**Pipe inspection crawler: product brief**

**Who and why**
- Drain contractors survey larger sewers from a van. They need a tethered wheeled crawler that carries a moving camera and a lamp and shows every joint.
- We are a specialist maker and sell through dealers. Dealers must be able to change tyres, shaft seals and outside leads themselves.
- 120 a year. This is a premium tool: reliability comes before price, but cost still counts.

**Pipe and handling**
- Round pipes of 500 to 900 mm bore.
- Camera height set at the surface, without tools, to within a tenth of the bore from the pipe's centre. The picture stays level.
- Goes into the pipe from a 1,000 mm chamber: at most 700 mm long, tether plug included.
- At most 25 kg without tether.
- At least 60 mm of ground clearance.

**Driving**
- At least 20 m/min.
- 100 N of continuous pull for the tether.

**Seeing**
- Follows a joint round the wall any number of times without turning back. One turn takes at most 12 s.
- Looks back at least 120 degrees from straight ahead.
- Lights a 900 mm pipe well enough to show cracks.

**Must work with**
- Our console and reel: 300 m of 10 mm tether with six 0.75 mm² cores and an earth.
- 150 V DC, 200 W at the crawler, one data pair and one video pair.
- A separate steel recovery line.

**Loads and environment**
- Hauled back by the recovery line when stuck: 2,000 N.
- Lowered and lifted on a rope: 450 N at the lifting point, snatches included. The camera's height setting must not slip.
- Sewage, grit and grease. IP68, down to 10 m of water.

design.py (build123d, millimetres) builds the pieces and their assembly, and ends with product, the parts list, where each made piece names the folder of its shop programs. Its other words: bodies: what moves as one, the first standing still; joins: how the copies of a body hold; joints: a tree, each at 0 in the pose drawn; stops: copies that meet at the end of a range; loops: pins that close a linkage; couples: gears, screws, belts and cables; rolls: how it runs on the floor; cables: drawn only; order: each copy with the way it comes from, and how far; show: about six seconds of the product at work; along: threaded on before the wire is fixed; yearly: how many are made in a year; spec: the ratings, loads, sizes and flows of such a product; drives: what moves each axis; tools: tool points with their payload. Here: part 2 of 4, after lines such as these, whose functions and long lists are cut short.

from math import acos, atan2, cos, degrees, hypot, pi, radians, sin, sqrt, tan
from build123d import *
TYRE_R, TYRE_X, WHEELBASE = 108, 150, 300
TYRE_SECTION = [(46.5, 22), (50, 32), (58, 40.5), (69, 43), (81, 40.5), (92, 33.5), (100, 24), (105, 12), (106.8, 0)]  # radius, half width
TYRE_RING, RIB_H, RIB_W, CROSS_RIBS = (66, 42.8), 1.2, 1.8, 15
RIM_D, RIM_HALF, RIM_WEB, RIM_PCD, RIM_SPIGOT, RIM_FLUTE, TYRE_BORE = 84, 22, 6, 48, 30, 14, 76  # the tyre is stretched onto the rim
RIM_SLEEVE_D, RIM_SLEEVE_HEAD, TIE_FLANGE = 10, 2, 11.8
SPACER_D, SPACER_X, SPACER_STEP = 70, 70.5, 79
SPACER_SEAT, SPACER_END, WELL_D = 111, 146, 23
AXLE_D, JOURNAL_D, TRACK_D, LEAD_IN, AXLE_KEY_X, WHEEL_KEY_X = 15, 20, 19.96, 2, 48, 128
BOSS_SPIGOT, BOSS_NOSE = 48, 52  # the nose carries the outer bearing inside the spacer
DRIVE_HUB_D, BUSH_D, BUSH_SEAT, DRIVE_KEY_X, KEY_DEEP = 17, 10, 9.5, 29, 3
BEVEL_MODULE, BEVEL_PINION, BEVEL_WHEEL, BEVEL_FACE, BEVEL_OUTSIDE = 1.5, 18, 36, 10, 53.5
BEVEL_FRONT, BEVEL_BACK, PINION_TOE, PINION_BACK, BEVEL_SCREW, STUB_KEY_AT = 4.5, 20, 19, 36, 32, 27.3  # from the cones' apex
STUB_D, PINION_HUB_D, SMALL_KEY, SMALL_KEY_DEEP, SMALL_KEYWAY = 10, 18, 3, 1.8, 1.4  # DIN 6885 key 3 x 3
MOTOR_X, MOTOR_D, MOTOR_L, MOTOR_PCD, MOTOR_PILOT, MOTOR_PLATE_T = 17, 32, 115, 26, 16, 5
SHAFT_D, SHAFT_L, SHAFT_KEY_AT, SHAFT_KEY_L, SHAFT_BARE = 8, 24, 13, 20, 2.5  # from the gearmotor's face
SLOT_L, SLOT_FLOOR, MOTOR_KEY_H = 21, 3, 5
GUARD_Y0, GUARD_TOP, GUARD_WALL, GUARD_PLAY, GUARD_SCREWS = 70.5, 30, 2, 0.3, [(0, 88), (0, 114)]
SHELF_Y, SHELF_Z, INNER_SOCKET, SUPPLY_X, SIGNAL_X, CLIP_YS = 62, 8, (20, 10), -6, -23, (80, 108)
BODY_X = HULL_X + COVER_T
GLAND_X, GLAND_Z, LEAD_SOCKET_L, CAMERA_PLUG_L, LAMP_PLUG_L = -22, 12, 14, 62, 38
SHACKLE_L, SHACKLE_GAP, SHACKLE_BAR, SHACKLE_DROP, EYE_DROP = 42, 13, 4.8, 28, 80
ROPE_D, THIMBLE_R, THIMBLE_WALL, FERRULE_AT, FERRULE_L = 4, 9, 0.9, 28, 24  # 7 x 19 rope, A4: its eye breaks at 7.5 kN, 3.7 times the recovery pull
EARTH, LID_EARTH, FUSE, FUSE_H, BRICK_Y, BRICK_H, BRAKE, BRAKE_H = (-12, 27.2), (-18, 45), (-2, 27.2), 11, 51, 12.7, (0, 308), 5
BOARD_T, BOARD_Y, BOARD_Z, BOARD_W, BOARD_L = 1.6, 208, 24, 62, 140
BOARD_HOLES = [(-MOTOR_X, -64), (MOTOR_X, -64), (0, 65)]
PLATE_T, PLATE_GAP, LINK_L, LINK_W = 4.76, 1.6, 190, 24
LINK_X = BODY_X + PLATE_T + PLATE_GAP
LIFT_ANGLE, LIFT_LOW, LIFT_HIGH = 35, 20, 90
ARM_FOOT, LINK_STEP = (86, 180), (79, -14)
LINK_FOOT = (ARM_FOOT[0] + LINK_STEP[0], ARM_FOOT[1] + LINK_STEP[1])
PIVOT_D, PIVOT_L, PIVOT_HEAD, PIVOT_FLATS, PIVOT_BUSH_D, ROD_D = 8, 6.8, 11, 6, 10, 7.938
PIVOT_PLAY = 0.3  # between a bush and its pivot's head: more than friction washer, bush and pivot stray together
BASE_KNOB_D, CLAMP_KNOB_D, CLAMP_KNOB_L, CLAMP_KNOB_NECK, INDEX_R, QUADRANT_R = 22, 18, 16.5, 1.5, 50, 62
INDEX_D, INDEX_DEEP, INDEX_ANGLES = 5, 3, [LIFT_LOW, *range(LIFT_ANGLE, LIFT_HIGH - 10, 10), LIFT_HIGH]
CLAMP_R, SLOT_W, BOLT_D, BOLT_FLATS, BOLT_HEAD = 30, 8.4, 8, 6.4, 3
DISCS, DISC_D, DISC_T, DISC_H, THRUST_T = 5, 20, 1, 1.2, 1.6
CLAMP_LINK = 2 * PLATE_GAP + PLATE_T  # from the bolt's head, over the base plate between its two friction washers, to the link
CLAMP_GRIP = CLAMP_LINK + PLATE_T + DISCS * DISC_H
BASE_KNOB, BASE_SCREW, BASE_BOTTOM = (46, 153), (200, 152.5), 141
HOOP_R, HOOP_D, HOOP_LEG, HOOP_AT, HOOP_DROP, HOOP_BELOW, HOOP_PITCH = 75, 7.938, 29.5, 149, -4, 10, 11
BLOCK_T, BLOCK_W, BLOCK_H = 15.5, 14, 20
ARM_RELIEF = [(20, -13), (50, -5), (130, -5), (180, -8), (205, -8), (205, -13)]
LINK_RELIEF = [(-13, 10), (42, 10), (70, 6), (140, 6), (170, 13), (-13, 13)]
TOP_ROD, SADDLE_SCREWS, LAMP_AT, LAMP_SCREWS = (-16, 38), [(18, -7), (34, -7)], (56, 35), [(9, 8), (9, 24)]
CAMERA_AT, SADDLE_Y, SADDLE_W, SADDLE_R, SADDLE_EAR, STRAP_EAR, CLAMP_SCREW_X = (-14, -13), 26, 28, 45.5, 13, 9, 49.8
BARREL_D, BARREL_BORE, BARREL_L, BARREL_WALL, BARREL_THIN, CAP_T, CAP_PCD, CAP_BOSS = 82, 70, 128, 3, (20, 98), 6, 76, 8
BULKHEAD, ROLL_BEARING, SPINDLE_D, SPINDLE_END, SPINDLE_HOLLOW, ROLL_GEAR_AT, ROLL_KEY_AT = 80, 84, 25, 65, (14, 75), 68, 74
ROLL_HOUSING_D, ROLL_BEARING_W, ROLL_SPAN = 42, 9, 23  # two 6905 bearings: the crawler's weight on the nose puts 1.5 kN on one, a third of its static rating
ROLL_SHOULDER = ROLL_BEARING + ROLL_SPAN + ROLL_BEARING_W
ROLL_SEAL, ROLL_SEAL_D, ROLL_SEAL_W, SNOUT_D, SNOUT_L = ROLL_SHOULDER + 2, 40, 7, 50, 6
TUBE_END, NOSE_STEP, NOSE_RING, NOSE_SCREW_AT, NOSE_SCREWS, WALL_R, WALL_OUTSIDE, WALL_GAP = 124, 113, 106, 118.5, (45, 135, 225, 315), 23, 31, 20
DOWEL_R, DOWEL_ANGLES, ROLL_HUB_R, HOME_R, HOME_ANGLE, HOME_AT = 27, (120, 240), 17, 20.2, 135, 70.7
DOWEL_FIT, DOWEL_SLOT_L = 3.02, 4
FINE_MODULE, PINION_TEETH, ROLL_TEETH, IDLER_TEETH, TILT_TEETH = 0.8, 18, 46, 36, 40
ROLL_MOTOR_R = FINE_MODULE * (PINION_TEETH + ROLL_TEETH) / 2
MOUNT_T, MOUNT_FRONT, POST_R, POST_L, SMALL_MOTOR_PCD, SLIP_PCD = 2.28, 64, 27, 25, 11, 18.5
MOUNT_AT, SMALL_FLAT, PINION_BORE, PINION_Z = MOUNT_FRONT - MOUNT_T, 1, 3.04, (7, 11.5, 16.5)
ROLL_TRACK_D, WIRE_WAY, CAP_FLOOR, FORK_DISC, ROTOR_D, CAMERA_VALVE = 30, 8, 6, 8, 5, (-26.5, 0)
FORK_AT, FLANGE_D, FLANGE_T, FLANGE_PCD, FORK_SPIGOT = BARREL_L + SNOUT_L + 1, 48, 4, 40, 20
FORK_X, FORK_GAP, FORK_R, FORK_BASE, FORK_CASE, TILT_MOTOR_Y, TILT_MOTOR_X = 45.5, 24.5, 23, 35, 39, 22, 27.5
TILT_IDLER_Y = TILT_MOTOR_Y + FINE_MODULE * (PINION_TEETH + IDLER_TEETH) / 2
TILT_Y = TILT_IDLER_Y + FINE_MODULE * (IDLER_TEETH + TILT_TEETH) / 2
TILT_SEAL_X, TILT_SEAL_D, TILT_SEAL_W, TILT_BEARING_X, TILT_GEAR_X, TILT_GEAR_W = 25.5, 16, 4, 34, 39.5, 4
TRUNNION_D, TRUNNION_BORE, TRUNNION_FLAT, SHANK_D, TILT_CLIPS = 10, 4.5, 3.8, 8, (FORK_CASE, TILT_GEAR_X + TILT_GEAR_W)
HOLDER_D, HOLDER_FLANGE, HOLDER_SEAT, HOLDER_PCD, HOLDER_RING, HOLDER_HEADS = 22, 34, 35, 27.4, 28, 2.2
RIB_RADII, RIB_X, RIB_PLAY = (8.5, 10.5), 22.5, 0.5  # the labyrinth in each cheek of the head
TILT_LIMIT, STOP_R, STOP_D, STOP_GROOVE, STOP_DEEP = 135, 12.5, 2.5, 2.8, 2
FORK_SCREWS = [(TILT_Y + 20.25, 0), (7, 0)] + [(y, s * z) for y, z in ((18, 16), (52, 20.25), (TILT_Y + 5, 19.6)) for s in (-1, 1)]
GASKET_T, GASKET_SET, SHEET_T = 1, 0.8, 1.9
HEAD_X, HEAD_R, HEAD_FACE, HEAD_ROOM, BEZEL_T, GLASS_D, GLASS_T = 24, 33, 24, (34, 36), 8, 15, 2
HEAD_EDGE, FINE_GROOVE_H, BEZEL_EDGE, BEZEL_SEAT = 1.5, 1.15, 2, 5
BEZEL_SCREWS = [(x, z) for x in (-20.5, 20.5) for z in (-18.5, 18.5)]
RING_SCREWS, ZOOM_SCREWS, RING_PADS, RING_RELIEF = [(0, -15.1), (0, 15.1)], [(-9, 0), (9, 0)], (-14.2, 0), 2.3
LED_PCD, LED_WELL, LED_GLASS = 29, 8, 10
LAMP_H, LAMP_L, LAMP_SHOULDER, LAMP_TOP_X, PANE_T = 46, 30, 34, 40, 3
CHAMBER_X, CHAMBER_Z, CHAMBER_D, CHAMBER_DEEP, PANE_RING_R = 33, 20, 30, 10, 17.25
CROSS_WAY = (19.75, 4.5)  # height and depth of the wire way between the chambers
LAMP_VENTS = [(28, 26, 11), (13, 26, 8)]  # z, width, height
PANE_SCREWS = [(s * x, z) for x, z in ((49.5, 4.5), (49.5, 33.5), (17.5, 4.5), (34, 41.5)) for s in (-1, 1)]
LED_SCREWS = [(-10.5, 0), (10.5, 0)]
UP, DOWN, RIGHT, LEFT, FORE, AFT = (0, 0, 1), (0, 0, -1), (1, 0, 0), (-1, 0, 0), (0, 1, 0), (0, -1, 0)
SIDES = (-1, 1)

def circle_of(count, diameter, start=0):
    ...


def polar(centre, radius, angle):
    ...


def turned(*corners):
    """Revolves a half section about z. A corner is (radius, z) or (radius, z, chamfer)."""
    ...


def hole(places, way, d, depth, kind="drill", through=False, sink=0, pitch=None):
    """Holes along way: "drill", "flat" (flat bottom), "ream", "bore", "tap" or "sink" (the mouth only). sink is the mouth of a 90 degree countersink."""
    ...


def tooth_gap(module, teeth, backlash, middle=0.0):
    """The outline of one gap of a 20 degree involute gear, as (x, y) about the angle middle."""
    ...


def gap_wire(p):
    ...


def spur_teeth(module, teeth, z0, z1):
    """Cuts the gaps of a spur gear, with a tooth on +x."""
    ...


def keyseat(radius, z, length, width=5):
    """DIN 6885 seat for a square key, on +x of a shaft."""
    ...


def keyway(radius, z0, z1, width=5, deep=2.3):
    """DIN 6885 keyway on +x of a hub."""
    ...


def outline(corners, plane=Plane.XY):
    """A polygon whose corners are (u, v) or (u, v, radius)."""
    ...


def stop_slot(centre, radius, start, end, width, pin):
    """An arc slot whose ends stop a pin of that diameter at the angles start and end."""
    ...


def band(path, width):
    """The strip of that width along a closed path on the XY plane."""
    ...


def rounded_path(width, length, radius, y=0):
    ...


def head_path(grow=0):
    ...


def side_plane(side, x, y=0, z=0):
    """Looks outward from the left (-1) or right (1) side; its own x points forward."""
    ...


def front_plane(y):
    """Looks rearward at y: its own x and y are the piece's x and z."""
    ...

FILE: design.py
def make_spacer():
    """Its skirt runs 1 clear of the boss's nose: a labyrinth, packed with grease."""
    r, face, skirt = SPACER_D / 2, TYRE_X - RIM_WEB, BOSS_NOSE / 2 + 1
    with BuildPart() as spacer:
        turned((skirt, SPACER_X, 0.5), (r - 1, SPACER_X, 0.5), (r - 1, SPACER_STEP), (r, SPACER_STEP, 0.4), (r, face, 1), (RIM_SPIGOT / 2 - 0.05, face),
               (RIM_SPIGOT / 2 - 0.05, TYRE_X + RIM_WEB - 1, 0.8), (WELL_D / 2, TYRE_X + RIM_WEB - 1), (WELL_D / 2, SPACER_END), (AXLE_D / 2, SPACER_END),
               (AXLE_D / 2, SPACER_SEAT, 0.3), (skirt, SPACER_SEAT))
        keyway(AXLE_D / 2, SPACER_SEAT, SPACER_END)
        hole([(x, y, face) for x, y in circle_of(4, RIM_PCD, 45)], DOWN, 6, 14, "tap")
        hole([(x, y, face) for x, y in circle_of(4, RIM_PCD)], DOWN, 18, 28)  # lightening holes that take the rim's tie nuts
    return spacer.part


def make_axle_washer():
    with BuildPart() as washer:
        turned((3.3, 0), (11, 0), (11, 4, 0.5), (3.3, 4))
    return washer.part


def make_rim_half():
    r, dish = RIM_D / 2, SPACER_D / 2 + 1
    with BuildPart() as rim:
        turned((RIM_SPIGOT / 2 + 0.05, 0, 0.5), (r, 0, 1), (r, RIM_HALF), (r + 4, RIM_HALF), (r + 4, RIM_HALF + 3, 1), (dish, RIM_HALF + 3, 1), (dish, RIM_WEB),
               (RIM_SPIGOT / 2 + 0.05, RIM_WEB, 0.5))
        with PolarLocations(r + 1, 8):  # flutes that key the tyre
            Cylinder(4, 2 * RIM_FLUTE, mode=Mode.SUBTRACT)
        hole([(x, y, 0) for x, y in circle_of(4, RIM_PCD, 45)], UP, RIM_SLEEVE_D, RIM_WEB, "ream", through=True)
        hole([(x, y, 0) for x, y in circle_of(4, RIM_PCD)], UP, 5.3, RIM_WEB, through=True)  # tie screws keep rim and tyre one wheel off the crawler
    return rim.part


def make_rim_sleeve():
    """Stands on the spacer through both rim halves: it takes the whole of its screw's preload, and drives the rim as a dowel"""
    r, top = RIM_SLEEVE_D / 2 + 0.02, RIM_WEB + RIM_SLEEVE_HEAD
    with BuildPart() as sleeve:
        turned((3.2, -RIM_WEB), (r, -RIM_WEB, 0.3), (r, RIM_WEB), (7.5, RIM_WEB), (7.5, top, 0.4), (3.2, top, 0.3))
    return sleeve.part


# ================================================================ Lift

def make_base_plate():
    (ay, az), (by, bz) = ARM_FOOT, LINK_FOOT
    with BuildPart() as plate:
        edge = [(30, BASE_BOTTOM, 3), (by + QUADRANT_R - 6, BASE_BOTTOM, 5), (by + QUADRANT_R, bz), (by, bz + 20), polar(LINK_FOOT, QUADRANT_R, 104),
                (by - 36, bz + 8, 12), (ay + 2, az + 13, 11), (30, 163, 5)]
        extrude(outline(edge), PLATE_T, dir=UP)
        with BuildSketch():
            with BuildLine():
                rim = CenterArc(LINK_FOOT, QUADRANT_R, 0, 104)
                Polyline(rim @ 1, LINK_FOOT, rim @ 0)
            make_face()
        extrude(amount=PLATE_T)
        fillet(plate.edges().filter_by(Axis.Z).sort_by_distance((*polar(LINK_FOOT, QUADRANT_R, 104), 2))[0], 6)
        extrude(stop_slot(LINK_FOOT, CLAMP_R, LIFT_LOW, LIFT_HIGH, SLOT_W, BOLT_D), PLATE_T, dir=UP, mode=Mode.SUBTRACT)
        hole([(*polar(LINK_FOOT, INDEX_R, angle), PLATE_T) for angle in INDEX_ANGLES], DOWN, INDEX_D + 0.1, PLATE_T, through=True)
        hole([(*ARM_FOOT, PLATE_T), (*LINK_FOOT, PLATE_T)], DOWN, 5.1, PLATE_T, through=True)
        hole([(*BASE_KNOB, PLATE_T)], DOWN, 6.6, PLATE_T, through=True)
        hole([(*BASE_SCREW, PLATE_T)], DOWN, 5.5, PLATE_T, through=True)
    return plate.part


def lift_bar(relief):
    with BuildSketch() as bar:
        with Locations((LINK_L / 2, 0)):
            SlotCenterToCenter(LINK_L, LINK_W)
    extrude(bar.sketch, PLATE_T)
    extrude(outline(relief), PLATE_T, dir=UP, mode=Mode.SUBTRACT)
    hole([(0, 0, PLATE_T), (LINK_L, 0, PLATE_T)], DOWN, PIVOT_BUSH_D, PLATE_T, "ream", through=True)


def make_arm():
    with BuildPart() as arm:
        lift_bar(ARM_RELIEF)
        hole([(*polar((HOOP_AT, 0), s * HOOP_PITCH / 2 - HOOP_DROP, 90 - LIFT_ANGLE), PLATE_T) for s in SIDES], DOWN, 4, PLATE_T, "tap", through=True)
    return arm.part


def make_link():
    with BuildPart() as link:
        lift_bar(LINK_RELIEF)
        with BuildSketch():
            with Locations((CLAMP_R, 0)):
                Circle(BOLT_D / 2 + 0.15)
                Rectangle(BOLT_FLATS + 0.3, LINK_W, mode=Mode.INTERSECT)
        extrude(amount=PLATE_T, mode=Mode.SUBTRACT)  # keys the clamp bolt
        hole([(INDEX_R, 0, PLATE_T)], DOWN, 8, PLATE_T, "tap", through=True, pitch=1)
    return link.part


def make_cheek():
    (by, bz), (ly, lz) = LINK_STEP, LAMP_AT
    with BuildPart() as cheek:
        edge = [(-16, bz - 6, 10), (by + 11, bz - 14, 11), (by + 11, bz + 11, 11), (42, 0, 3), (42, 8, 6), (ly + 14, lz - 4, 5), (ly + LAMP_L, lz, 4),
                (ly + LAMP_L, lz + LAMP_SHOULDER, 4), (ly, lz + LAMP_SHOULDER, 8), (TOP_ROD[0] - 8, TOP_ROD[1] + 6, 8)]
        extrude(outline(edge), PLATE_T, dir=UP)
        hole([(0, 0, PLATE_T), (by, bz, PLATE_T)], DOWN, 5.1, PLATE_T, through=True)
        hole([(y, z, PLATE_T) for y, z in [TOP_ROD, *SADDLE_SCREWS]], DOWN, 5.5, PLATE_T, through=True)
        hole([(ly + y, lz + z, PLATE_T) for y, z in LAMP_SCREWS], DOWN, 4.5, PLATE_T, through=True)
    return cheek.part


def pivot(*end):
    """A journal and a head with spanner flats; end is the half section below the journal."""
    head, r = PIVOT_L + PIVOT_HEAD, PIVOT_D / 2 - 0.04
    turned(*end, (r, 0), (r, PIVOT_L), (8, PIVOT_L, 0.4), (8, head, 1.2), (0, head))
    with Locations(*[(s * 8.5, 0, head - PIVOT_FLATS) for s in SIDES]):
        Box(4, 16, PIVOT_FLATS, align=(Align.CENTER, Align.CENTER, Align.MIN), mode=Mode.SUBTRACT)  # 13 across flats


def make_pivot_screw():
    with BuildPart() as screw:
        pivot((0, -12), (2.5, -12, 0.5), (2.5, -1.3), (1.95, -1.3), (1.95, 0))
    return screw.part


def make_pivot_post():
    with BuildPart() as post:
        pivot((0, 0))
        hole([(0, 0, 0)], UP, 5, 12.8, "tap")
    return post.part


def make_pivot_bush():
    r, outer = PIVOT_D / 2 + 0.02, PIVOT_BUSH_D / 2 + 0.025
    with BuildPart() as bush:
        turned((r, 0.05), (8, 0.05), (8, PLATE_GAP), (outer, PLATE_GAP), (outer, PIVOT_L - PIVOT_PLAY, 0.3), (r, PIVOT_L - PIVOT_PLAY))
    return bush.part


def make_cross_rod():
    with BuildPart() as rod:
        turned((0, -BODY_X), (ROD_D / 2, -BODY_X, 0.3), (ROD_D / 2, BODY_X, 0.3), (0, BODY_X))
        for s in SIDES:
            hole([(0, 0, s * BODY_X)], (0, 0, -s), 5, 10, "tap")
    return rod.part


def make_clamp_knob():
    """Screws through the link until it bears on the base plate; its plain tip then stands in one of the plate's index holes."""
    r, pin, plate = CLAMP_KNOB_D / 2, INDEX_D / 2 - 0.03, -PLATE_T - PLATE_GAP
    with BuildPart() as knob:
        turned((0, plate - INDEX_DEEP), (pin, plate - INDEX_DEEP, 0.6), (pin, plate), (4, plate, 0.5), (4, 0), (3.35, 0), (3.35, CLAMP_KNOB_NECK),
               (r, CLAMP_KNOB_NECK, 0.5), (r, CLAMP_KNOB_L, 1.5), (0, CLAMP_KNOB_L))
    return knob.part


def make_base_knob():
    with BuildPart() as knob:
        turned((0, -15), (3, -15, 0.6), (3, -2), (2.35, -2), (2.35, 0), (8, 0), (8, 12), (BASE_KNOB_D / 2, 15), (BASE_KNOB_D / 2, 31, 2), (0, 31))
    return knob.part


def make_clamp_bolt():
    r, shoulder, end = BOLT_D / 2, CLAMP_GRIP - 0.5, CLAMP_GRIP + 10
    with BuildPart() as bolt:
        turned((0, -BOLT_HEAD), (DISC_D / 2, -BOLT_HEAD, 0.5), (DISC_D / 2, 0), (r, 0), (r, shoulder), (2.35, shoulder), (2.35, shoulder + 1.5), (3, shoulder + 1.5),
               (3, end, 0.6), (0, end))
        with Locations(*[(s * (BOLT_FLATS / 2 + 1), 0, CLAMP_LINK - 0.6) for s in SIDES]):
            Box(2, BOLT_D, shoulder, align=(Align.CENTER, Align.CENTER, Align.MIN), mode=Mode.SUBTRACT)
    return bolt.part


def make_hoop():
    with BuildPart() as hoop:
        with BuildLine(Plane.XZ):
            Line((-HOOP_R, -HOOP_LEG), (-HOOP_R, 0))
            ThreePointArc((-HOOP_R, 0), (0, HOOP_R), (HOOP_R, 0))
            Line((HOOP_R, 0), (HOOP_R, -HOOP_LEG))
        with BuildSketch(Plane((-HOOP_R, 0, -HOOP_LEG))):
            Circle(HOOP_D / 2)
        sweep()
        for s in SIDES:
            hole([(s * (HOOP_R + HOOP_D / 2), 0, HOOP_BELOW - HOOP_LEG + k * HOOP_PITCH / 2) for k in SIDES], (-s, 0, 0), 4.2, HOOP_D, through=True)
    return hoop.part


def make_hoop_block():
    with BuildPart() as block:
        leg = HOOP_R - LINK_X - PLATE_T
        extrude(outline([(0, -BLOCK_W / 2), (BLOCK_T, -BLOCK_W / 2, 3), (BLOCK_T, BLOCK_W / 2, 3), (0, BLOCK_W / 2)]), BLOCK_H / 2, both=True)
        hole([(leg, 0, BLOCK_H / 2)], DOWN, 8.2, BLOCK_H, through=True)
        hole([(BLOCK_T, 0, s * HOOP_PITCH / 2) for s in SIDES], LEFT, 4.5, BLOCK_T, through=True)
    return block.part


def clamp_half(ear, half_width):
    """Half of the camera clamp, about y, with 1 mm left open between the halves."""
    with BuildSketch(front_plane(0)) as half:
        Circle(SADDLE_R)
        Rectangle(2 * half_width, ear, align=(Align.CENTER, Align.MIN))
        split(bisect_by=Plane.XZ.offset(-0.5), keep=Keep.BOTTOM)
        fillet([v for v in half.vertices() if abs(v.Y - ear) < 0.01 and abs(v.X) < SADDLE_R], 3.5)
        Circle(BARREL_D / 2, mode=Mode.SUBTRACT)
    extrude(half.sketch, SADDLE_W / 2, both=True)


def make_saddle():
    with BuildPart() as saddle:
        clamp_half(SADDLE_EAR, BODY_X)
        hole([(s * CLAMP_SCREW_X, 0, 0.5) for s in SIDES], UP, 4.5, SADDLE_EAR - 0.5, through=True)
        for s in SIDES:
            hole([(s * BODY_X, y - SADDLE_Y, z - CAMERA_AT[1]) for y, z in SADDLE_SCREWS], (-s, 0, 0), 5, 8.6, "tap")
    return saddle.part


def make_strap():
    with BuildPart() as strap:
        clamp_half(STRAP_EAR, BODY_X - 0.5)
        hole([(s * CLAMP_SCREW_X, 0, 0.5) for s in SIDES], UP, 4, STRAP_EAR - 0.5, "tap", through=True)
    return strap.part


# ================================================================ Camera

def nose_holes(radius, *sizes, **words):
    for angle in NOSE_SCREWS:
        hole([(*polar((0, 0), radius, angle), NOSE_SCREW_AT)], (*polar((0, 0), -1, angle), 0), *sizes, **words)


def make_barrel():
    """Its bore is wider at the screws, so that the housing's O-ring passes their holes, and between the two O-rings, for lightness."""
    r, bore, (rear, front) = BARREL_D / 2, BARREL_BORE / 2, BARREL_THIN
    with BuildPart() as barrel:
        turned((bore, CAP_T, 0.8), (r, CAP_T, 0.4), (r, TUBE_END, 0.4), (bore + 1, TUBE_END, 0.5), (bore + 1, NOSE_STEP - 0.5), (bore, NOSE_STEP - 3),
               (bore, front), (r - BARREL_WALL, front), (r - BARREL_WALL, rear), (bore, rear))
        hole([(x, y, CAP_T) for x, y in circle_of(6, CAP_PCD)], UP, 3, 7.5, "tap")
        nose_holes(r, 3.4, r - bore - 0.8, through=True, sink=7.2)
    return barrel.part


def make_roll_housing():
    """Carries the whole roll drive, which is built on the bench; key and mesh lie open in the gap of its wall.
    Its snout runs 0.5 clear inside the fork's skirt: a labyrinth, packed with grease."""
    r, bore, spigot, end = BARREL_D / 2, BARREL_BORE / 2, BARREL_BORE / 2 - 0.04, BARREL_L + SNOUT_L
    seat, seal = ROLL_HOUSING_D / 2, ROLL_SEAL_D / 2
    with BuildPart() as housing:
        turned((WALL_R, MOUNT_FRONT, 0.5), (WALL_OUTSIDE, MOUNT_FRONT, 0.5), (WALL_OUTSIDE, NOSE_RING - 6), (spigot, NOSE_RING - 6, 1.5), (spigot, NOSE_RING - 1.3),
               (33.45, NOSE_RING - 1.3), (33.45, NOSE_RING + 1.3), (spigot, NOSE_RING + 1.3), (spigot, NOSE_STEP), (bore + 0.95, NOSE_STEP, 0.4), (bore + 0.95, TUBE_END),
               (r, TUBE_END, 0.4), (r, BARREL_L, 2), (SNOUT_D / 2, BARREL_L), (SNOUT_D / 2, end, 0.5),
               (seal + 0.5, end), (seal, end - 1.5), (seal, ROLL_SEAL), (18.75, ROLL_SEAL),  # two 30 x 40 x 7 seals with a DIN 3760 lead-in
               (18.75, ROLL_SHOULDER), (seat, ROLL_SHOULDER), (seat, ROLL_BEARING), (22.25, ROLL_BEARING), (22.25, ROLL_BEARING - 1.85), (seat, ROLL_BEARING - 1.85),
               (seat, BULKHEAD, 0.5), (WALL_R, BULKHEAD))  # 6905 bearings H7, DIN 472 groove
        with Locations((0, 0, MOUNT_FRONT)):
            Box(r, WALL_GAP, BULKHEAD - MOUNT_FRONT - 0.5, align=(Align.MIN, Align.CENTER, Align.MIN), mode=Mode.SUBTRACT)
        hole([(x, y, MOUNT_FRONT) for x, y in circle_of(3, 2 * POST_R, 60)], UP, 3, 7.5, "tap")
        hole([(*polar((0, 0), DOWEL_R, angle), MOUNT_FRONT) for angle in DOWEL_ANGLES], UP, 2.98, 5, "ream", sink=3.6)
        nose_holes(bore + 0.95, 3, 8.5, "tap")
    return housing.part


def make_camera_cap():
    spigot = BARREL_BORE / 2 - 0.04
    with BuildPart() as cap:
        turned((0, -CAP_BOSS), (20, -CAP_BOSS, 2), (20, 0), (BARREL_D / 2, 0), (BARREL_D / 2, CAP_T, 0.4), (spigot, CAP_T), (spigot, 8), (33.45, 8), (33.45, 10.6),
               (spigot, 10.6), (spigot, 13, 0.6), (30, 13), (30, CAP_FLOOR), (12, CAP_FLOOR), (12, 0), (0, 0))
        hole([(0, 0, -CAP_BOSS)], UP, 16, CAP_BOSS, "tap", through=True, pitch=1.5)  # M16 x 1.5 gland
        hole([(x, y, 0) for x, y in circle_of(6, CAP_PCD)], UP, 3.4, CAP_T, through=True)
        hole([(*CAMERA_VALVE, 0)], UP, 5, CAP_FLOOR, "tap", through=True)  # M5 fill valve: 0.5 bar of dry gas, which the pressure sensor watches
    return cap.part


def make_spindle():
    r, face, spigot, (hollow, floor) = SPINDLE_D / 2, FORK_AT + FLANGE_T, FORK_SPIGOT / 2 - 0.03, SPINDLE_HOLLOW
    with BuildPart() as spindle:
        turned((WIRE_WAY / 2, SPINDLE_END, 0.5), (r, SPINDLE_END, 0.5), (r, ROLL_GEAR_AT - 1.3), (11.95, ROLL_GEAR_AT - 1.3), (11.95, ROLL_GEAR_AT), (r, ROLL_GEAR_AT),
               (r, ROLL_SHOULDER), (13.65, ROLL_SHOULDER), (ROLL_TRACK_D / 2, ROLL_SHOULDER + 2.5),  # DIN 3760 lead-in from 27.3
               (ROLL_TRACK_D / 2, FORK_AT), (FLANGE_D / 2, FORK_AT), (FLANGE_D / 2, face, 0.4), (spigot, face), (spigot, face + 1.3), (8.85, face + 1.3),
               (8.85, face + 3.3), (spigot, face + 3.3), (spigot, face + 4.8, 0.4), (hollow / 2, face + 4.8), (hollow / 2, floor), (WIRE_WAY / 2, floor - 1.1))
        keyseat(r, ROLL_KEY_AT, 10)
        hole([(x, y, FORK_AT) for x, y in circle_of(4, FLANGE_PCD, 45)], UP, 3.4, FLANGE_T, through=True, sink=6.8)
        hole([(-5.9, 0, SPINDLE_END)], UP, 2, floor - SPINDLE_END, through=True)  # lets the gas past the rotor's sleeve into fork and head
    return spindle.part


def make_bearing_spacer():
    r, length = SPINDLE_D / 2 + 0.05, ROLL_SPAN - ROLL_BEARING_W
    with BuildPart() as spacer:
        turned((r, 0, 0.3), (14.25, 0), (14.25, length), (r, length, 0.3))
    return spacer.part


def tip_radius(teeth):
    return FINE_MODULE * (teeth + 2) / 2


def make_roll_gear():
    r, z = SPINDLE_D / 2 + 0.01, ROLL_GEAR_AT
    with BuildPart() as gear:
        turned((r, z, 0.3), (ROLL_HUB_R, z, 0.3), (ROLL_HUB_R, z + 5.5), (tip_radius(ROLL_TEETH), z + 5.5), (tip_radius(ROLL_TEETH), z + 10.5), (15.7, z + 10.5),
               (15.7, ROLL_BEARING - 2.5), (13.9, ROLL_BEARING - 2.5), (13.9, ROLL_BEARING), (r, ROLL_BEARING, 0.3))
        keyway(SPINDLE_D / 2 - 0.2, z, ROLL_BEARING, 5.06)  # D10, a sliding fit
        hole([(*polar((0, 0), ROLL_HUB_R, HOME_ANGLE), HOME_AT)], (*polar((0, 0), -1, HOME_ANGLE), 0), 3.1, 2.1, "flat")
        spur_teeth(FINE_MODULE, ROLL_TEETH, z + 5.5, z + 10.5)
    return gear.part


def make_pinion():
    """Its origin is the gearmotor's face."""
    (hub, back, front), r = PINION_Z, tip_radius(PINION_TEETH)
    with BuildPart() as pinion:
        turned((0, hub), (3.4, hub), (3.4, back), (r, back), (r, front), (0, front))
        hole([(-0.25, 0, front)], DOWN, 2.5, front - hub, through=True)  # pilot for the D-shaped bore
        with BuildSketch():
            Circle(PINION_BORE / 2)
            split(bisect_by=Plane.YZ.offset(SMALL_FLAT + 0.02), keep=Keep.BOTTOM)
        extrude(amount=front, mode=Mode.SUBTRACT)
        spur_teeth(FINE_MODULE, PINION_TEETH, back, front)
    return pinion.part


def make_motor_mount():
    with BuildPart() as mount:
        Cylinder(BARREL_BORE / 2 - 0.5, MOUNT_T, align=(Align.CENTER, Align.CENTER, Align.MIN))
        with Locations((0, 0), (0, 23), (0, -23)):
            Hole(4.5)
        hole([(ROLL_MOTOR_R, 0, MOUNT_T)], DOWN, 7.02, MOUNT_T, "ream", through=True)  # this pilot and the two dowels set the roll gears' centres
        locating, clocking = (polar((0, 0), DOWEL_R, angle) for angle in DOWEL_ANGLES)
        hole([(*locating, MOUNT_T)], DOWN, DOWEL_FIT, MOUNT_T, "ream", through=True)
        hole([(*clocking, MOUNT_T)], DOWN, 2.8, MOUNT_T, through=True)  # pilot for the slot
        with BuildSketch():
            with Locations(clocking):
                SlotOverall(DOWEL_SLOT_L, DOWEL_FIT, rotation=90)
        extrude(amount=MOUNT_T, mode=Mode.SUBTRACT)  # the slot points at the first dowel, so the second only clocks the plate
        hole([(*polar((0, 0), HOME_R, HOME_ANGLE), MOUNT_T)], DOWN, 4.1, MOUNT_T, through=True)
        screws = [(ROLL_MOTOR_R, s * SMALL_MOTOR_PCD / 2) for s in SIDES]
        hole([(x, y, MOUNT_T) for x, y in screws], DOWN, 2.2, MOUNT_T, through=True)
        hole([(x, y, MOUNT_T) for x, y in circle_of(2, SLIP_PCD, 90)], DOWN, 2, MOUNT_T, "tap", through=True)
        hole([(x, y, MOUNT_T) for x, y in circle_of(3, 2 * POST_R, 60)], DOWN, 3.4, MOUNT_T, through=True)
    return mount.part


def fork_side():
    """The outline of a fork arm, and so of its cover: u forward, v up."""
    with BuildSketch() as side:
        with Locations((TILT_Y, 0)):
            Circle(FORK_R)
        add(outline([(2, -FORK_R, 5), (TILT_Y, -FORK_R), (TILT_Y, FORK_R), (2, FORK_R, 5)]))
    return side.sketch


def fork_case():
    with BuildSketch() as case:
        with Locations((TILT_Y, 0)):
            Circle(17.5)
        add(outline([(10, -12, 8), (TILT_MOTOR_Y + 2, -12, 20), (TILT_IDLER_Y - 5, -16.5, 20), (TILT_Y, -17.5), (TILT_Y, 17.5),
                     (TILT_IDLER_Y - 5, 16.5, 20), (TILT_MOTOR_Y + 2, 12, 20), (10, 12, 8)]))
    return case.sketch

def make_fork():
    with BuildPart() as fork:
        extrude(side_plane(1, -FORK_X) * fork_side(), 2 * FORK_X, dir=RIGHT)
        with BuildSketch(front_plane(0)) as disc:
            Circle(BARREL_D / 2 - 2)
            Rectangle(2 * FORK_X, 2 * FORK_R)
            fillet([v for v in disc.vertices() if abs(v.X) < FORK_X - 1], 6.5)
        extrude(amount=-FORK_DISC)
        with BuildSketch(front_plane(0)):
            Circle(BARREL_D / 2 - 2)
        extrude(amount=SNOUT_L)
        hole([(0, -SNOUT_L, 0)], FORE, SNOUT_D + 1, SNOUT_L, "flat")
        extrude(outline([(-FORK_GAP, FORK_BASE, 6), (FORK_GAP, FORK_BASE, 6), (FORK_GAP, 120), (-FORK_GAP, 120)]), FORK_R, both=True, mode=Mode.SUBTRACT)
        hole([(0, 0, 0)], FORE, FLANGE_D + 0.4, FLANGE_T, "flat")
        hole([(0, FLANGE_T, 0)], FORE, FORK_SPIGOT, 5, "bore", sink=21)
        hole([(0, FLANGE_T, 0)], FORE, WIRE_WAY, 10, "flat")
        hole([(x, FLANGE_T, z) for x, z in circle_of(4, FLANGE_PCD, 45)], FORE, 3, 7, "tap")
        for s in SIDES:
            inward = (-s, 0, 0)
            extrude(side_plane(s, FORK_X) * fork_case(), FORK_X - FORK_CASE, dir=inward, mode=Mode.SUBTRACT)
            hole([(s * FORK_CASE, TILT_Y, 0)], inward, HOLDER_FLANGE + 0.4, FORK_CASE - HOLDER_SEAT, "flat")
            hole([(s * HOLDER_SEAT, TILT_Y, 0)], inward, HOLDER_D, 1, "sink", sink=HOLDER_D + 1)
            hole([(s * HOLDER_SEAT, TILT_Y + y, z) for y, z in circle_of(2, HOLDER_PCD, 90)], inward, 2, 7, "tap")
            hole([(s * FORK_X, y, z) for y, z in FORK_SCREWS], inward, 2.5, 6.5, "tap")
        hole([(HOLDER_SEAT, TILT_Y, 0)], LEFT, HOLDER_D, 2 * HOLDER_SEAT, "bore", through=True)  # both arms in line
        hole([(-FORK_CASE, TILT_MOTOR_Y - 0.5, 0)], RIGHT, 22, FORK_CASE + TILT_MOTOR_X, "flat")
        hole([(FORK_CASE, TILT_MOTOR_Y, 0)], LEFT, 17.5, FORK_CASE - TILT_MOTOR_X - MOUNT_T, "flat")
        hole([(TILT_MOTOR_X + MOUNT_T, TILT_MOTOR_Y, 0)], LEFT, 7.1, MOUNT_T, through=True)
        hole([(TILT_MOTOR_X + MOUNT_T, TILT_MOTOR_Y, s * SMALL_MOTOR_PCD / 2) for s in SIDES], LEFT, 2.2, MOUNT_T, through=True)
        hole([(FORK_CASE, TILT_IDLER_Y, 0)], LEFT, 3.98, 5, "ream")
    return fork.part


def make_fork_cover():
    with BuildPart() as cover:
        extrude(fork_side(), SHEET_T, dir=UP)
        with Locations(*FORK_SCREWS):
            Hole(1.4)
    return cover.part


def make_fork_gasket():
    with BuildPart() as gasket:
        extrude(fork_side(), GASKET_T, dir=UP)
        extrude(fork_case(), GASKET_T, dir=UP, mode=Mode.SUBTRACT)
        with Locations(*FORK_SCREWS):
            Hole(1.3)
    return gasket.part


def make_seal_holder():
    """Holds a trunnion's two seals and its bearing, and is drawn off it by two jacking threads when they are to be changed."""
    r, groove, flange, seal, (inner, outer) = HOLDER_D / 2 - 0.02, HOLDER_D / 2 - FINE_GROOVE_H, HOLDER_FLANGE / 2, TILT_SEAL_D / 2, RIB_RADII
    with BuildPart() as holder:
        turned((5.5, FORK_GAP), (inner, FORK_GAP), (inner, RIB_X), (outer, RIB_X, 0.3), (outer, FORK_GAP), (r, FORK_GAP + 0.5), (r, HOLDER_RING - 1), (groove, HOLDER_RING - 1),
               (groove, HOLDER_RING + 1), (r, HOLDER_RING + 1), (r, HOLDER_SEAT), (flange, HOLDER_SEAT, 0.3), (flange, FORK_CASE, 0.3),
               (9.5, FORK_CASE, 0.3), (9.5, TILT_BEARING_X), (seal, TILT_BEARING_X, 0.4), (seal, TILT_SEAL_X), (5.5, TILT_SEAL_X))  # 6800 bearing H7, two 10 x 16 x 4 seals
        screws, thick = circle_of(2, HOLDER_PCD, 90), FORK_CASE - HOLDER_SEAT
        hole([(x, y, FORK_CASE) for x, y in screws], DOWN, 4.2, HOLDER_HEADS, "flat")
        hole([(x, y, FORK_CASE - HOLDER_HEADS) for x, y in screws], DOWN, 2.2, thick - HOLDER_HEADS, through=True)
        hole([(x, y, FORK_CASE) for x, y in circle_of(2, HOLDER_PCD, 45)], DOWN, 3, thick, "tap", through=True)
        hole([(-STOP_R, 0, FORK_CASE)], DOWN, STOP_D - 0.02, thick, "ream", through=True)
    return holder.part


def trunnion(bore, clip):
    """Its knurled shank is pressed into the head with retaining compound, which seals it. The seals pass the DIN 471 groove on a fitting sleeve."""
    start, shank, r, end = HEAD_ROOM[0] / 2 + 0.5, SHANK_D / 2 + 0.02, TRUNNION_D / 2, clip + 2.3
    turned((bore, start), (shank, start, 0.4), (shank, HEAD_X), (r, HEAD_X), (r, clip), (4.8, clip), (4.8, clip + 1.1), (r, clip + 1.1), (r, end, 0.5),
           (bore, end, 0.8) if bore else (0, end))


def make_trunnion():
    with BuildPart() as hollow:
        trunnion(TRUNNION_BORE / 2, TILT_CLIPS[0])
    return hollow.part


def make_drive_trunnion():
    """The press tool clocks it to the head by the flat that drives it."""
    with BuildPart() as solid:
        trunnion(0, TILT_CLIPS[1])
        with Locations((TRUNNION_FLAT, 0, FORK_CASE - 0.2)):
            Box(TRUNNION_D, TRUNNION_D, TRUNNION_D, align=(Align.MIN, Align.CENTER, Align.MIN), mode=Mode.SUBTRACT)
    return solid.part


def make_tilt_gear():
    r, top = tip_radius(TILT_TEETH), TILT_GEAR_X + TILT_GEAR_W
    with BuildPart() as gear:
        turned((3.75, FORK_CASE), (6.3, FORK_CASE), (6.3, TILT_GEAR_X), (r, TILT_GEAR_X), (r, top), (3.75, top))
        with BuildSketch():
            Circle(TRUNNION_D / 2 + 0.02)
            split(bisect_by=Plane.YZ.offset(TRUNNION_FLAT + 0.02), keep=Keep.BOTTOM)
        extrude(amount=top, mode=Mode.SUBTRACT)
        groove = stop_slot((0, 0), STOP_R, 180 - TILT_LIMIT, 180 + TILT_LIMIT, STOP_GROOVE, STOP_D)
        extrude(Pos(0, 0, TILT_GEAR_X) * groove, STOP_DEEP, dir=UP, mode=Mode.SUBTRACT)
        spur_teeth(FINE_MODULE, TILT_TEETH, TILT_GEAR_X, top)
    return gear.part


def make_tilt_idler():
    r, z = tip_radius(IDLER_TEETH), TILT_GEAR_X
    with BuildPart() as idler:
        turned((2.04, FORK_CASE + 0.05), (4, FORK_CASE + 0.05), (4, z), (r, z), (r, z + TILT_GEAR_W), (4, z + TILT_GEAR_W),
               (4, FORK_X + GASKET_SET - 0.2), (2.04, FORK_X + GASKET_SET - 0.2))
        spur_teeth(FINE_MODULE, IDLER_TEETH, z, z + TILT_GEAR_W)
    return idler.part


def make_head_shell():
    with BuildPart() as shell:
        Cylinder(HEAD_R, 2 * HEAD_X, rotation=(0, 90, 0))
        chamfer(shell.edges().filter_by(GeomType.CIRCLE), HEAD_EDGE)
        split(bisect_by=front_plane(HEAD_FACE), keep=Keep.TOP)
        extrude(front_plane(HEAD_FACE) * Face(head_path()), 2 * HEAD_FACE, dir=AFT, mode=Mode.SUBTRACT)
        extrude(front_plane(HEAD_FACE) * band(head_path(2.2), 2), FINE_GROOVE_H, dir=AFT, mode=Mode.SUBTRACT)
        with BuildSketch(*[side_plane(s, RIB_X - RIB_PLAY) for s in SIDES]):
            Circle(RIB_RADII[1] + RIB_PLAY)
            Circle(RIB_RADII[0] - RIB_PLAY, mode=Mode.SUBTRACT)
        extrude(amount=HEAD_X, mode=Mode.SUBTRACT)
        hole([(x, HEAD_FACE, z) for x, z in BEZEL_SCREWS], AFT, 2.5, 6.5, "tap")
        hole([(HEAD_X, 0, 0)], LEFT, SHANK_D, 2 * HEAD_X, "ream", through=True)
    return shell.part


def make_head_bezel():
    """z looks forward; y is down."""
    with BuildPart() as bezel:
        extrude(Face(rounded_path(2 * HEAD_X, 45, 3)), BEZEL_T, dir=UP)
        chamfer(bezel.faces().sort_by(Axis.Z)[-1].edges(), BEZEL_EDGE)
        with BuildSketch(Plane.XY.offset(BEZEL_SEAT)):
            with Locations(*[(x + x / abs(x) * 3, y + y / abs(y) * 3) for x, y in BEZEL_SCREWS]):
                RectangleRounded(11.6, 11.6, 2.8)
        extrude(amount=BEZEL_T, mode=Mode.SUBTRACT)
        hole([(0, 0, BEZEL_T)], DOWN, GLASS_D + 0.1, GLASS_T, "flat")
        hole([(0, 0, BEZEL_T)], DOWN, 11.4, BEZEL_T, "flat", through=True)
        wells = [(x, y, BEZEL_T) for x, y in circle_of(4, LED_PCD, 45)]  # each LED has a well and a window of its own, so no light strays into the lens
        hole(wells, DOWN, LED_GLASS + 0.1, GLASS_T, "flat")
        hole(wells, DOWN, LED_WELL + 0.1, BEZEL_T, through=True)
        hole([(x, y, BEZEL_SEAT) for x, y in BEZEL_SCREWS], DOWN, 2.8, BEZEL_SEAT, through=True)
        hole([(x, y, 0) for x, y in RING_SCREWS], UP, 2, 4.2, "tap")
        with BuildSketch():
            with GridLocations(24, 0, 2, 1):
                RectangleRounded(10.6, 8.6, 2.5)
        extrude(amount=RING_RELIEF, mode=Mode.SUBTRACT)  # room for the ring board's screw heads, resistors and solder joints
    return bezel.part


# ================================================================ Lamp

def lamp_face():
    """The lamp's outline with its two vents, on the XY plane: y is up."""
    with BuildSketch() as face:
        half = [(BODY_X, 0, 2), (BODY_X, LAMP_SHOULDER + 1, 3), (LAMP_TOP_X, LAMP_H, 5)]
        add(outline(half + [(-x, z, r) for x, z, r in half[::-1]]))
        for z, width, height in LAMP_VENTS:
            with Locations((0, z)):
                SlotOverall(width, height, mode=Mode.SUBTRACT)
    return face.sketch


def lamp_chambers(inner, outer):
    with BuildSketch() as rooms:
        with Locations((-CHAMBER_X, CHAMBER_Z), (CHAMBER_X, CHAMBER_Z)):
            Circle(outer)
            if inner:
                Circle(inner, mode=Mode.SUBTRACT)
    return rooms.sketch


def make_lamp_housing():
    """z looks rearward from the front face."""
    with BuildPart() as housing:
        extrude(lamp_face(), LAMP_L, dir=UP)
        extrude(lamp_chambers(0, CHAMBER_D / 2), CHAMBER_DEEP, dir=UP, mode=Mode.SUBTRACT)
        extrude(lamp_chambers(PANE_RING_R - 1, PANE_RING_R + 1), FINE_GROOVE_H, dir=UP, mode=Mode.SUBTRACT)
        hole([(-BODY_X, *CROSS_WAY)], RIGHT, 4, BODY_X - CHAMBER_X - CHAMBER_D / 2 + 0.3, "tap", through=True)
        web = CHAMBER_X - CHAMBER_D / 2 + 0.3
        hole([(-web, *CROSS_WAY)], RIGHT, 3.3, 2 * web, through=True)  # drilled through the plug's hole
        hole([(x, z, 0) for x, z in PANE_SCREWS], UP, 3, 8.2, "tap")
        hole([(s * CHAMBER_X + x, CHAMBER_Z + z, CHAMBER_DEEP) for s in SIDES for x, z in LED_SCREWS], UP, 2.5, 5.5, "tap")
        hole([(-CHAMBER_X, CHAMBER_Z, LAMP_L)], DOWN, 12, 10.5, "tap", pitch=1.5)  # M12 x 1.5 gland
        hole([(-CHAMBER_X, CHAMBER_Z, CHAMBER_DEEP)], UP, 6, 7, through=True)
        for s in SIDES:
            hole([(s * BODY_X, z, LAMP_L - y) for y, z in LAMP_SCREWS], (-s, 0, 0), 4, 8.5, "tap")
    return housing.part


def lamp_sheet(thickness, open_chambers, screw_d):
    with BuildPart() as sheet:
        extrude(lamp_face(), thickness, dir=UP)
        if open_chambers:
            extrude(lamp_chambers(0, CHAMBER_D / 2), thickness, dir=UP, mode=Mode.SUBTRACT)
        with Locations(*PANE_SCREWS):
            Hole(screw_d / 2)
    return sheet.part


def make_lamp_pane():
    return lamp_sheet(PANE_T, False, 3.6)


def make_lamp_bezel():
    return lamp_sheet(SHEET_T, True, 3.4)


# ================================================================ Boards

def make_drive_board():
    with BuildPart() as board:
        extrude(Face(rounded_path(BOARD_W, BOARD_L, 7)), BOARD_T, dir=UP)
        with Locations(*BOARD_HOLES):
            Hole(1.6)
    return board.part


def make_camera_board():
    """z looks rearward."""
    with BuildPart() as board:
        with BuildSketch() as disc:
            Circle(33)
            Circle(3.5, mode=Mode.SUBTRACT)
            with Locations((ROLL_MOTOR_R + 10, 0)):
                SlotCenterToCenter(20, 21, mode=Mode.SUBTRACT)
            with Locations(*circle_of(3, 2 * POST_R, 60)):
                Circle(1.6, mode=Mode.SUBTRACT)
        extrude(amount=BOARD_T)
    return board.part


def make_ring_board():
    with BuildPart() as board:
        extrude(Face(head_path(-0.5)), BOARD_T, dir=UP)
        Hole(5.75)
        with Locations(*RING_SCREWS, *ZOOM_SCREWS):
            Hole(1.1)
    return board.part


def make_led_board():
    with BuildPart() as board:
        Cylinder(CHAMBER_D / 2 - 0.5, BOARD_T, align=(Align.CENTER, Align.CENTER, Align.MIN))
        Hole(2.5)
        with Locations(*LED_SCREWS):
            Hole(1.35)
    return board.part


# ================================================================ Bought parts

def make_tyre():
    upper = TYRE_SECTION[:-1]
    with BuildPart() as tyre:
        with BuildSketch(Plane.XZ) as section:
            with BuildLine():
                skin = Spline(*upper, TYRE_SECTION[-1], *[(r, -w) for r, w in upper[::-1]])
                Polyline(skin @ 1, (TYRE_BORE / 2, -RIM_HALF - 2), (TYRE_BORE / 2, RIM_HALF + 2), skin @ 0)
            make_face()
            with Locations(TYRE_SECTION[-1], *[(r, s * w) for r, w in [TYRE_RING, *TYRE_SECTION[5:-1]] for s in SIDES]):
                Circle(RIB_H)
        revolve(axis=Axis.Z)
        ribs = []
        for s in SIDES:
            for turn, line in ((-3, [*TYRE_SECTION[1:3], TYRE_RING]), (0, [TYRE_RING, *TYRE_SECTION[3:6]]), (3, [TYRE_SECTION[5], (96.4, 29), TYRE_SECTION[6]]),
                               (4.5, [TYRE_SECTION[6], (101.4, 21.3), (102.4, 18.5)])):
                path = Edge.make_spline([Vector(r, 0, s * w) for r, w in line])
                rib = Solid.sweep(Face(Wire.make_circle(RIB_W / 2, Plane(path @ 0, z_dir=path % 0))), path)
                ribs += [rib.rotate(Axis.Z, turn + 360 * k / CROSS_RIBS) for k in range(CROSS_RIBS)]
        add(ribs)
    return tyre.part


def hex_socket(across, z, depth):
    with BuildSketch(Plane.XY.offset(z)) as socket:
        RegularPolygon(across / 2, 6, major_radius=False)
    extrude(socket.sketch, -depth, mode=Mode.SUBTRACT)


def hexagon(across, z0, z1):
    with BuildSketch(Plane.XY.offset(z0)) as nut:
        RegularPolygon(across / 2, 6, major_radius=False)
    extrude(nut.sketch, z1 - z0)


def make_screw(standard, d, length):
    shank = [(0, -length), (d / 2, -length, 0.1 * d)]
    with BuildPart() as screw:
        if standard == "ISO4762":
            head, key = {2: (3.8, 1.5), 2.5: (4.5, 2), 3: (5.5, 2.5), 4: (7, 3), 5: (8.5, 4), 6: (10, 5)}[d]
            turned(*shank, (d / 2, 0), (head / 2, 0), (head / 2, d, 0.1 * d), (0, d))
            hex_socket(key, d, 0.55 * d)
        elif standard == "ISO7380":
            head, height, key = {2.5: (4.7, 1.5, 1.5), 3: (5.7, 1.65, 2), 4: (7.6, 2.2, 2.5), 5: (9.5, 2.75, 3), 6: (10.5, 3.3, 4)}[d]
            turned(*shank, (d / 2, 0), (head / 2, 0), (head / 2, 0.15 * height), (0.43 * head, 0.5 * height), (0.33 * head, 0.82 * height), (0.23 * head, height), (0, height))
            hex_socket(key, height, 0.6 * height)
        elif standard == "ISO10642":
            turned(*shank, (d / 2, -0.62 * d), (1.12 * d, 0), (0, 0))
            hex_socket({3: 2, 4: 2.5, 6: 4}[d], 0, 0.44 * d)
        else:
            turned(*shank, (d / 2, 0), (0, 0))
            hex_socket(d / 2, 0, 0.5 * d)
    return screw.part


def make_ring(bore, outside, height):
    """A washer, a bearing's ring, a window or a pin."""
    with BuildPart() as ring:
        turned((bore / 2, 0), (outside / 2, 0), (outside / 2, height), (bore / 2, height))
    return ring.part


def make_dowel(d, length):
    with BuildPart() as dowel:
        turned((0, 0), (d / 2, 0, 0.1 * d), (d / 2, length, 0.1 * d), (0, length))
    return dowel.part


def make_lock_nut(d):
    across, flats, height = {5: (8, 4.7, 6.2), 6: (10, 5.2, 7)}[d]
    with BuildPart() as nut:
        hexagon(across, 0, flats)
        turned((0, flats), (0.47 * across, flats), (0.4 * across, height), (0, height))
        Hole(d / 2)
    return nut.part


def make_tie_screw():
    with BuildPart() as screw:
        add(make_screw("ISO7380", 5, 20))
        turned((0, 0), (TIE_FLANGE / 2, 0), (TIE_FLANGE / 2, 1, 0.4), (0, 1))
    return screw.part


def make_tie_nut():
    with BuildPart() as nut:
        add(Pos(0, 0, 0.9) * make_lock_nut(5))
        turned((2.5, 0), (TIE_FLANGE / 2, 0), (TIE_FLANGE / 2, 1, 0.4), (2.5, 1))
    return nut.part


def make_standoff(length, stud=6):
    with BuildPart() as standoff:
        hexagon(5.5, 0, length)
        turned((0, -stud), (1.5, -stud, 0.3), (1.5, 0), (0, 0))
        hole([(0, 0, length)], DOWN, 3, min(length - 2, 8), "flat")
    return standoff.part


def make_key(length, width=5):
    """DIN 6885 A, square; it stands on x = 0 and lies along z."""
    with BuildPart() as key:
        with BuildSketch(Plane.YZ):
            SlotOverall(length, width, rotation=90)
        extrude(amount=width)
    return key.part


def make_motor_key():
    """A flat key on edge: it fills the pinion shaft's slot, and the front bearing's inner ring keeps it in its seat."""
    with BuildPart() as key:
        Box(MOTOR_KEY_H, SMALL_KEY, SHAFT_KEY_L - SMALL_KEY, align=(Align.MIN, Align.CENTER, Align.CENTER))
    return key.part


def make_disc_spring():
    """DIN 2093, 1.55 high when free; drawn as fitted, where it gives 1040 N."""
    rise = DISC_H - DISC_T
    with BuildPart() as disc:
        turned((4.1, 0), (DISC_D / 2, rise), (DISC_D / 2, DISC_H), (4.1, DISC_T))
    return disc.part


def make_circlip(bore, outside, thickness):
    with BuildPart() as clip:
        turned((bore / 2, 0), (outside / 2, 0), (outside / 2, thickness), (bore / 2, thickness))
        Box(outside, 2.5, 3 * thickness, align=(Align.MIN, Align.CENTER, Align.CENTER), mode=Mode.SUBTRACT)
    return clip.part


def make_shaft_seal(bore, outside, width):
    """A pressure seal for a DIN 3760 seat, with a short, stiff lip and a dust lip. Its open side, which faces the pressure, lies at z = 0."""
    r, rim = bore / 2, outside / 2
    with BuildPart() as seal:
        turned((rim, 0), (rim, width), (r + 0.3, width), (r - 0.1, 0.8 * width), (r + 0.4, 0.65 * width), (r - 0.15, 0.45 * width), (r + 0.3, 0.3 * width),
               (r + 0.35 * (rim - r), 0.3 * width), (r + 0.4 * (rim - r), 0.7 * width), (r + 0.7 * (rim - r), 0.7 * width), (r + 0.7 * (rim - r), 0))
    return seal.part


def make_o_ring(bore, cord):
    with BuildPart() as ring:
        Torus((bore + cord) / 2, cord / 2)
    return ring.part


def make_laid_o_ring(path, cord):
    """An O-ring as it lies in a shaped groove."""
    with BuildPart() as ring:
        with BuildSketch(Plane(path @ 0, UP, path % 0)):
            Circle(cord / 2)
        sweep(path=path)
    return ring.part


def make_gland(d):
    across, body, height, cable = {12: (15, 16.7, 22, 5), 16: (19, 21.2, 25, 9.2)}[d]
    with BuildPart() as gland:
        turned((0, -8), (d / 2, -8), (d / 2, 0), (d / 2 - 0.2, 0), (d / 2 - 0.2, 5.5), (body / 2, 5.5), (body / 2, height - 6), (body / 2 - 0.6, height - 4), (d / 2 - 0.2, height), (0, height))
        hexagon(across, 0, 3.5)
        Hole(cable / 2)
    return gland.part


def make_lead_socket(d):
    r = d / 2
    with BuildPart() as socket:
        turned((0, -8), (r, -8, 0.5), (r, LEAD_SOCKET_L, 0.5), (r - 2, LEAD_SOCKET_L), (r - 2, 5), (0, 5))
        hexagon(d + 3, 0, 3.5)
    return socket.part


def make_lead_plug(d, length, lead):
    r, ring = d / 2, d / 2 + 2.5
    with BuildPart() as plug:
        turned((0, 5.2), (r - 2.05, 5.2, 0.4), (r - 2.05, LEAD_SOCKET_L), (r, LEAD_SOCKET_L), (r, 6), (ring, 6, 0.6), (ring, 20, 0.6), (ring - 2, 20), (ring - 2, 21),
               (ring - 1, 21), (ring - 1, 0.65 * length), (lead / 2 + 2.5, 0.72 * length), (lead / 2 + 1.2, length), (0, length))
    return plug.part


def make_inner_socket():
    """Its origin is the middle of the panel's upper face; two sprung ears hold it there."""
    width, depth = INNER_SOCKET
    with BuildPart() as socket:
        Box(width, depth, 18)
        Box(width + 4, depth + 2, 1.5, align=(Align.CENTER, Align.CENTER, Align.MIN))
        for s in SIDES:
            x, under = s * width / 2, -GUARD_WALL - 0.1
            extrude(outline([(x, under), (x + s * 0.7, under), (x, under - 3)], front_plane(0)), depth / 2, both=True)
            with Locations((x - s * 1.5, 0, -4)):
                Box(1, depth, 8, mode=Mode.SUBTRACT)
            with Locations((x - s * 0.5, 0, -0.25)):
                Box(1, depth, 0.5, mode=Mode.SUBTRACT)
        extrude(outline([(-depth / 2, 5.1), (-depth / 2 - 0.6, 5.1), (-depth / 2, 7.5)], Plane.YZ), 2, both=True)
        Box(width - 4.8, depth - 1.8, 9, align=(Align.CENTER, Align.CENTER, Align.MIN), mode=Mode.SUBTRACT)
    return socket.part


def make_inner_plug():
    width, depth = INNER_SOCKET
    y = -depth / 2
    with BuildPart() as plug:
        Box(width - 5, depth - 2, 16, align=(Align.CENTER, Align.CENTER, Align.MIN))
        latch = [(0, 16), (y - 1.8, 16), (y - 1.8, 3), (y - 0.8, 3), (y - 0.1, 5), (y - 0.8, 5), (y - 0.8, 14.5), (0, 14.5)]
        extrude(outline(latch, Plane.YZ), 2, both=True)
    return plug.part


def make_fork_plug():
    """A mated pair"""
    with BuildPart() as pair:
        extrude(Face(rounded_path(10, 12, 0.5)), 4, dir=UP)
    return pair.part


def make_hall_switch():
    with BuildPart() as switch:
        turned((0, -3), (2.7, -3), (2.7, 0), (2, 0), (2, 11, 0.4), (0, 11))
    return switch.part


def make_reflector():
    with BuildPart() as reflector:
        turned((3, 0), (LED_WELL / 2, 0), (LED_WELL / 2, BEZEL_T - GLASS_T - 0.05), (3.7, BEZEL_T - GLASS_T - 0.05))
    return reflector.part


def make_brake_resistor():
    with BuildPart() as resistor:
        extrude(Face(rounded_path(16, 21, 1, -5)), BRAKE_H, dir=UP)
        Hole(1.75)
    return resistor.part


def make_cable_tie():
    """Round a rod along z, with its head on +x."""
    r = ROD_D / 2
    with BuildPart() as tie:
        turned((r, -1.25), (r + 1, -1.25), (r + 1, 1.25), (r, 1.25))
        with Locations((r + 1.7, 0)):
            Box(3, 4, 4)
    return tie.part


def make_ferrule():
    with BuildPart() as ferrule:
        with BuildSketch(Plane.YZ):
            SlotCenterToCenter(ROPE_D, 2 * ROPE_D)
            SlotCenterToCenter(ROPE_D, ROPE_D, mode=Mode.SUBTRACT)
        extrude(amount=FERRULE_L)
    return ferrule.part


EYE_CENTRE, EYE_TAPER, THIMBLE_LEG = (THIMBLE_R - ROPE_D / 2 - THIMBLE_WALL - SHACKLE_BAR / 2 - 0.1, 0), 18, 16


def eye_path():
    """The rope's centre line round the thimble, from the shackle's bar as origin."""
    ends = [polar(EYE_CENTRE, THIMBLE_R, s * (90 - EYE_TAPER)) for s in SIDES]
    return [polar(ends[0], THIMBLE_LEG, EYE_TAPER), ends[0], polar(EYE_CENTRE, THIMBLE_R, 180), ends[1], polar(ends[1], THIMBLE_LEG, -EYE_TAPER)]


def make_thimble():
    points, groove = eye_path(), ROPE_D / 2 + 0.1
    with BuildPart() as thimble:
        with BuildLine():
            leg = Line(*points[:2])
            ThreePointArc(*points[1:4])
            Line(*points[3:])
        with BuildSketch(Plane(leg @ 0, UP, leg % 0)):
            Circle(groove + THIMBLE_WALL)
            Circle(groove, mode=Mode.SUBTRACT)
            Rectangle(2 * ROPE_D, ROPE_D, align=(Align.CENTER, Align.MAX), mode=Mode.SUBTRACT)
        sweep()
    return thimble.part


def bevel_gear(teeth, mate, hub, start=0):
    """A straight bevel gear with its apex at the origin and a gap start pitches from +x; hub closes its half section from heel to toe."""
    cone, m = atan2(teeth, mate), BEVEL_MODULE
    slant = m * hypot(teeth, mate) / 2
    toe, virtual = 1 - BEVEL_FACE / slant, teeth / cos(cone)
    point = lambda out, share=1.0: (share * (slant * sin(cone) + out * cos(cone)), share * (slant * cos(cone) - out * sin(cone)))
    turned(point(-1.8 * m, toe), point(m, toe), point(m), point(-1.8 * m), *hub)
    gap = [(point(u - m * virtual / 2), v) for u, v in tooth_gap(m, virtual, 0.1)]
    cutter = Solid.make_loft([gap_wire([(k * r, k * v, k * z) for (r, z), v in gap]) for k in (toe - 0.03, 1.03)], True)
    add([cutter.rotate(Axis.Z, 360 * (k + start) / teeth) for k in range(teeth)], mode=Mode.SUBTRACT)


def make_bevel_wheel():
    r = DRIVE_HUB_D / 2
    with BuildPart() as wheel:
        bevel_gear(BEVEL_WHEEL, BEVEL_PINION, [(14, 16), (14, BEVEL_BACK), (r, BEVEL_BACK), (r, BEVEL_FRONT), (14, BEVEL_FRONT), (14, 10.5)])
        Cylinder(BEVEL_OUTSIDE / 2, 3 * BEVEL_BACK, mode=Mode.INTERSECT)
        keyway(r, 0, BEVEL_BACK)
    return wheel.part


def make_bevel_pinion():
    r, hub = STUB_D / 2, PINION_HUB_D / 2
    with BuildPart() as pinion:
        bevel_gear(BEVEL_PINION, BEVEL_WHEEL, [(hub, 28.5), (hub, PINION_BACK), (r, PINION_BACK, 0.5), (r, PINION_TOE)], 0.5)
        hole([(0, -hub, BEVEL_SCREW)], FORE, 4, hub - r + 0.5, "flat")
        keyway(r, 0, PINION_BACK, SMALL_KEY, SMALL_KEYWAY)
    return pinion.part


def make_drive_motor():
    with BuildPart() as motor:
        r = MOTOR_D / 2
        turned((4.05, -5), (4.05, 2), (7.99, 2), (7.99, 0), (r, 0), (r, -43, 0.4), (r - 1, -43), (r - 1, -105), (r - 3, -105), (r - 3, -MOTOR_L, 1), (0, -MOTOR_L), (0, -5))
        hole([(x, y, 0) for x, y in circle_of(4, MOTOR_PCD, 45)], DOWN, 3, 6, "flat")
    return motor.part


def make_drive_shaft():
    with BuildPart() as shaft:
        turned((0, -4.95), (SHAFT_D / 2, -4.95), (SHAFT_D / 2, SHAFT_L, 0.5), (0, SHAFT_L))
        keyseat(SHAFT_D / 2, SHAFT_KEY_AT, SHAFT_KEY_L, SMALL_KEY)
    return shaft.part


def make_small_motor():
    with BuildPart() as motor:
        turned((1.53, -3), (1.53, 2), (3.5, 2), (3.5, 0), (8, 0), (8, -23), (7.7, -23), (7.7, -43), (7, -43), (7, -48), (0, -48), (0, -3))
        hole([(x, y, 0) for x, y in circle_of(2, SMALL_MOTOR_PCD, 90)], DOWN, 2, 4.5, "flat")
    return motor.part


def make_small_shaft():
    with BuildPart() as shaft:
        turned((0, -2.95), (1.5, -2.95), (1.5, 15, 0.3), (0, 15))
        with Locations((SMALL_FLAT, 0, PINION_Z[0])):
            Box(1, 3, 9, align=(Align.MIN, Align.CENTER, Align.MIN), mode=Mode.SUBTRACT)
    return shaft.part


def make_slip_ring():
    with BuildPart() as stator:
        turned((ROTOR_D / 2 + 0.03, 0), (12, 0), (12, -2), (6.25, -2), (6.25, -19), (0, -19), (0, -4), (ROTOR_D / 2 + 0.03, -4))
        hole([(x, y, 0) for x, y in circle_of(2, SLIP_PCD, 90)], DOWN, 2.2, 2, through=True)
    return stator.part
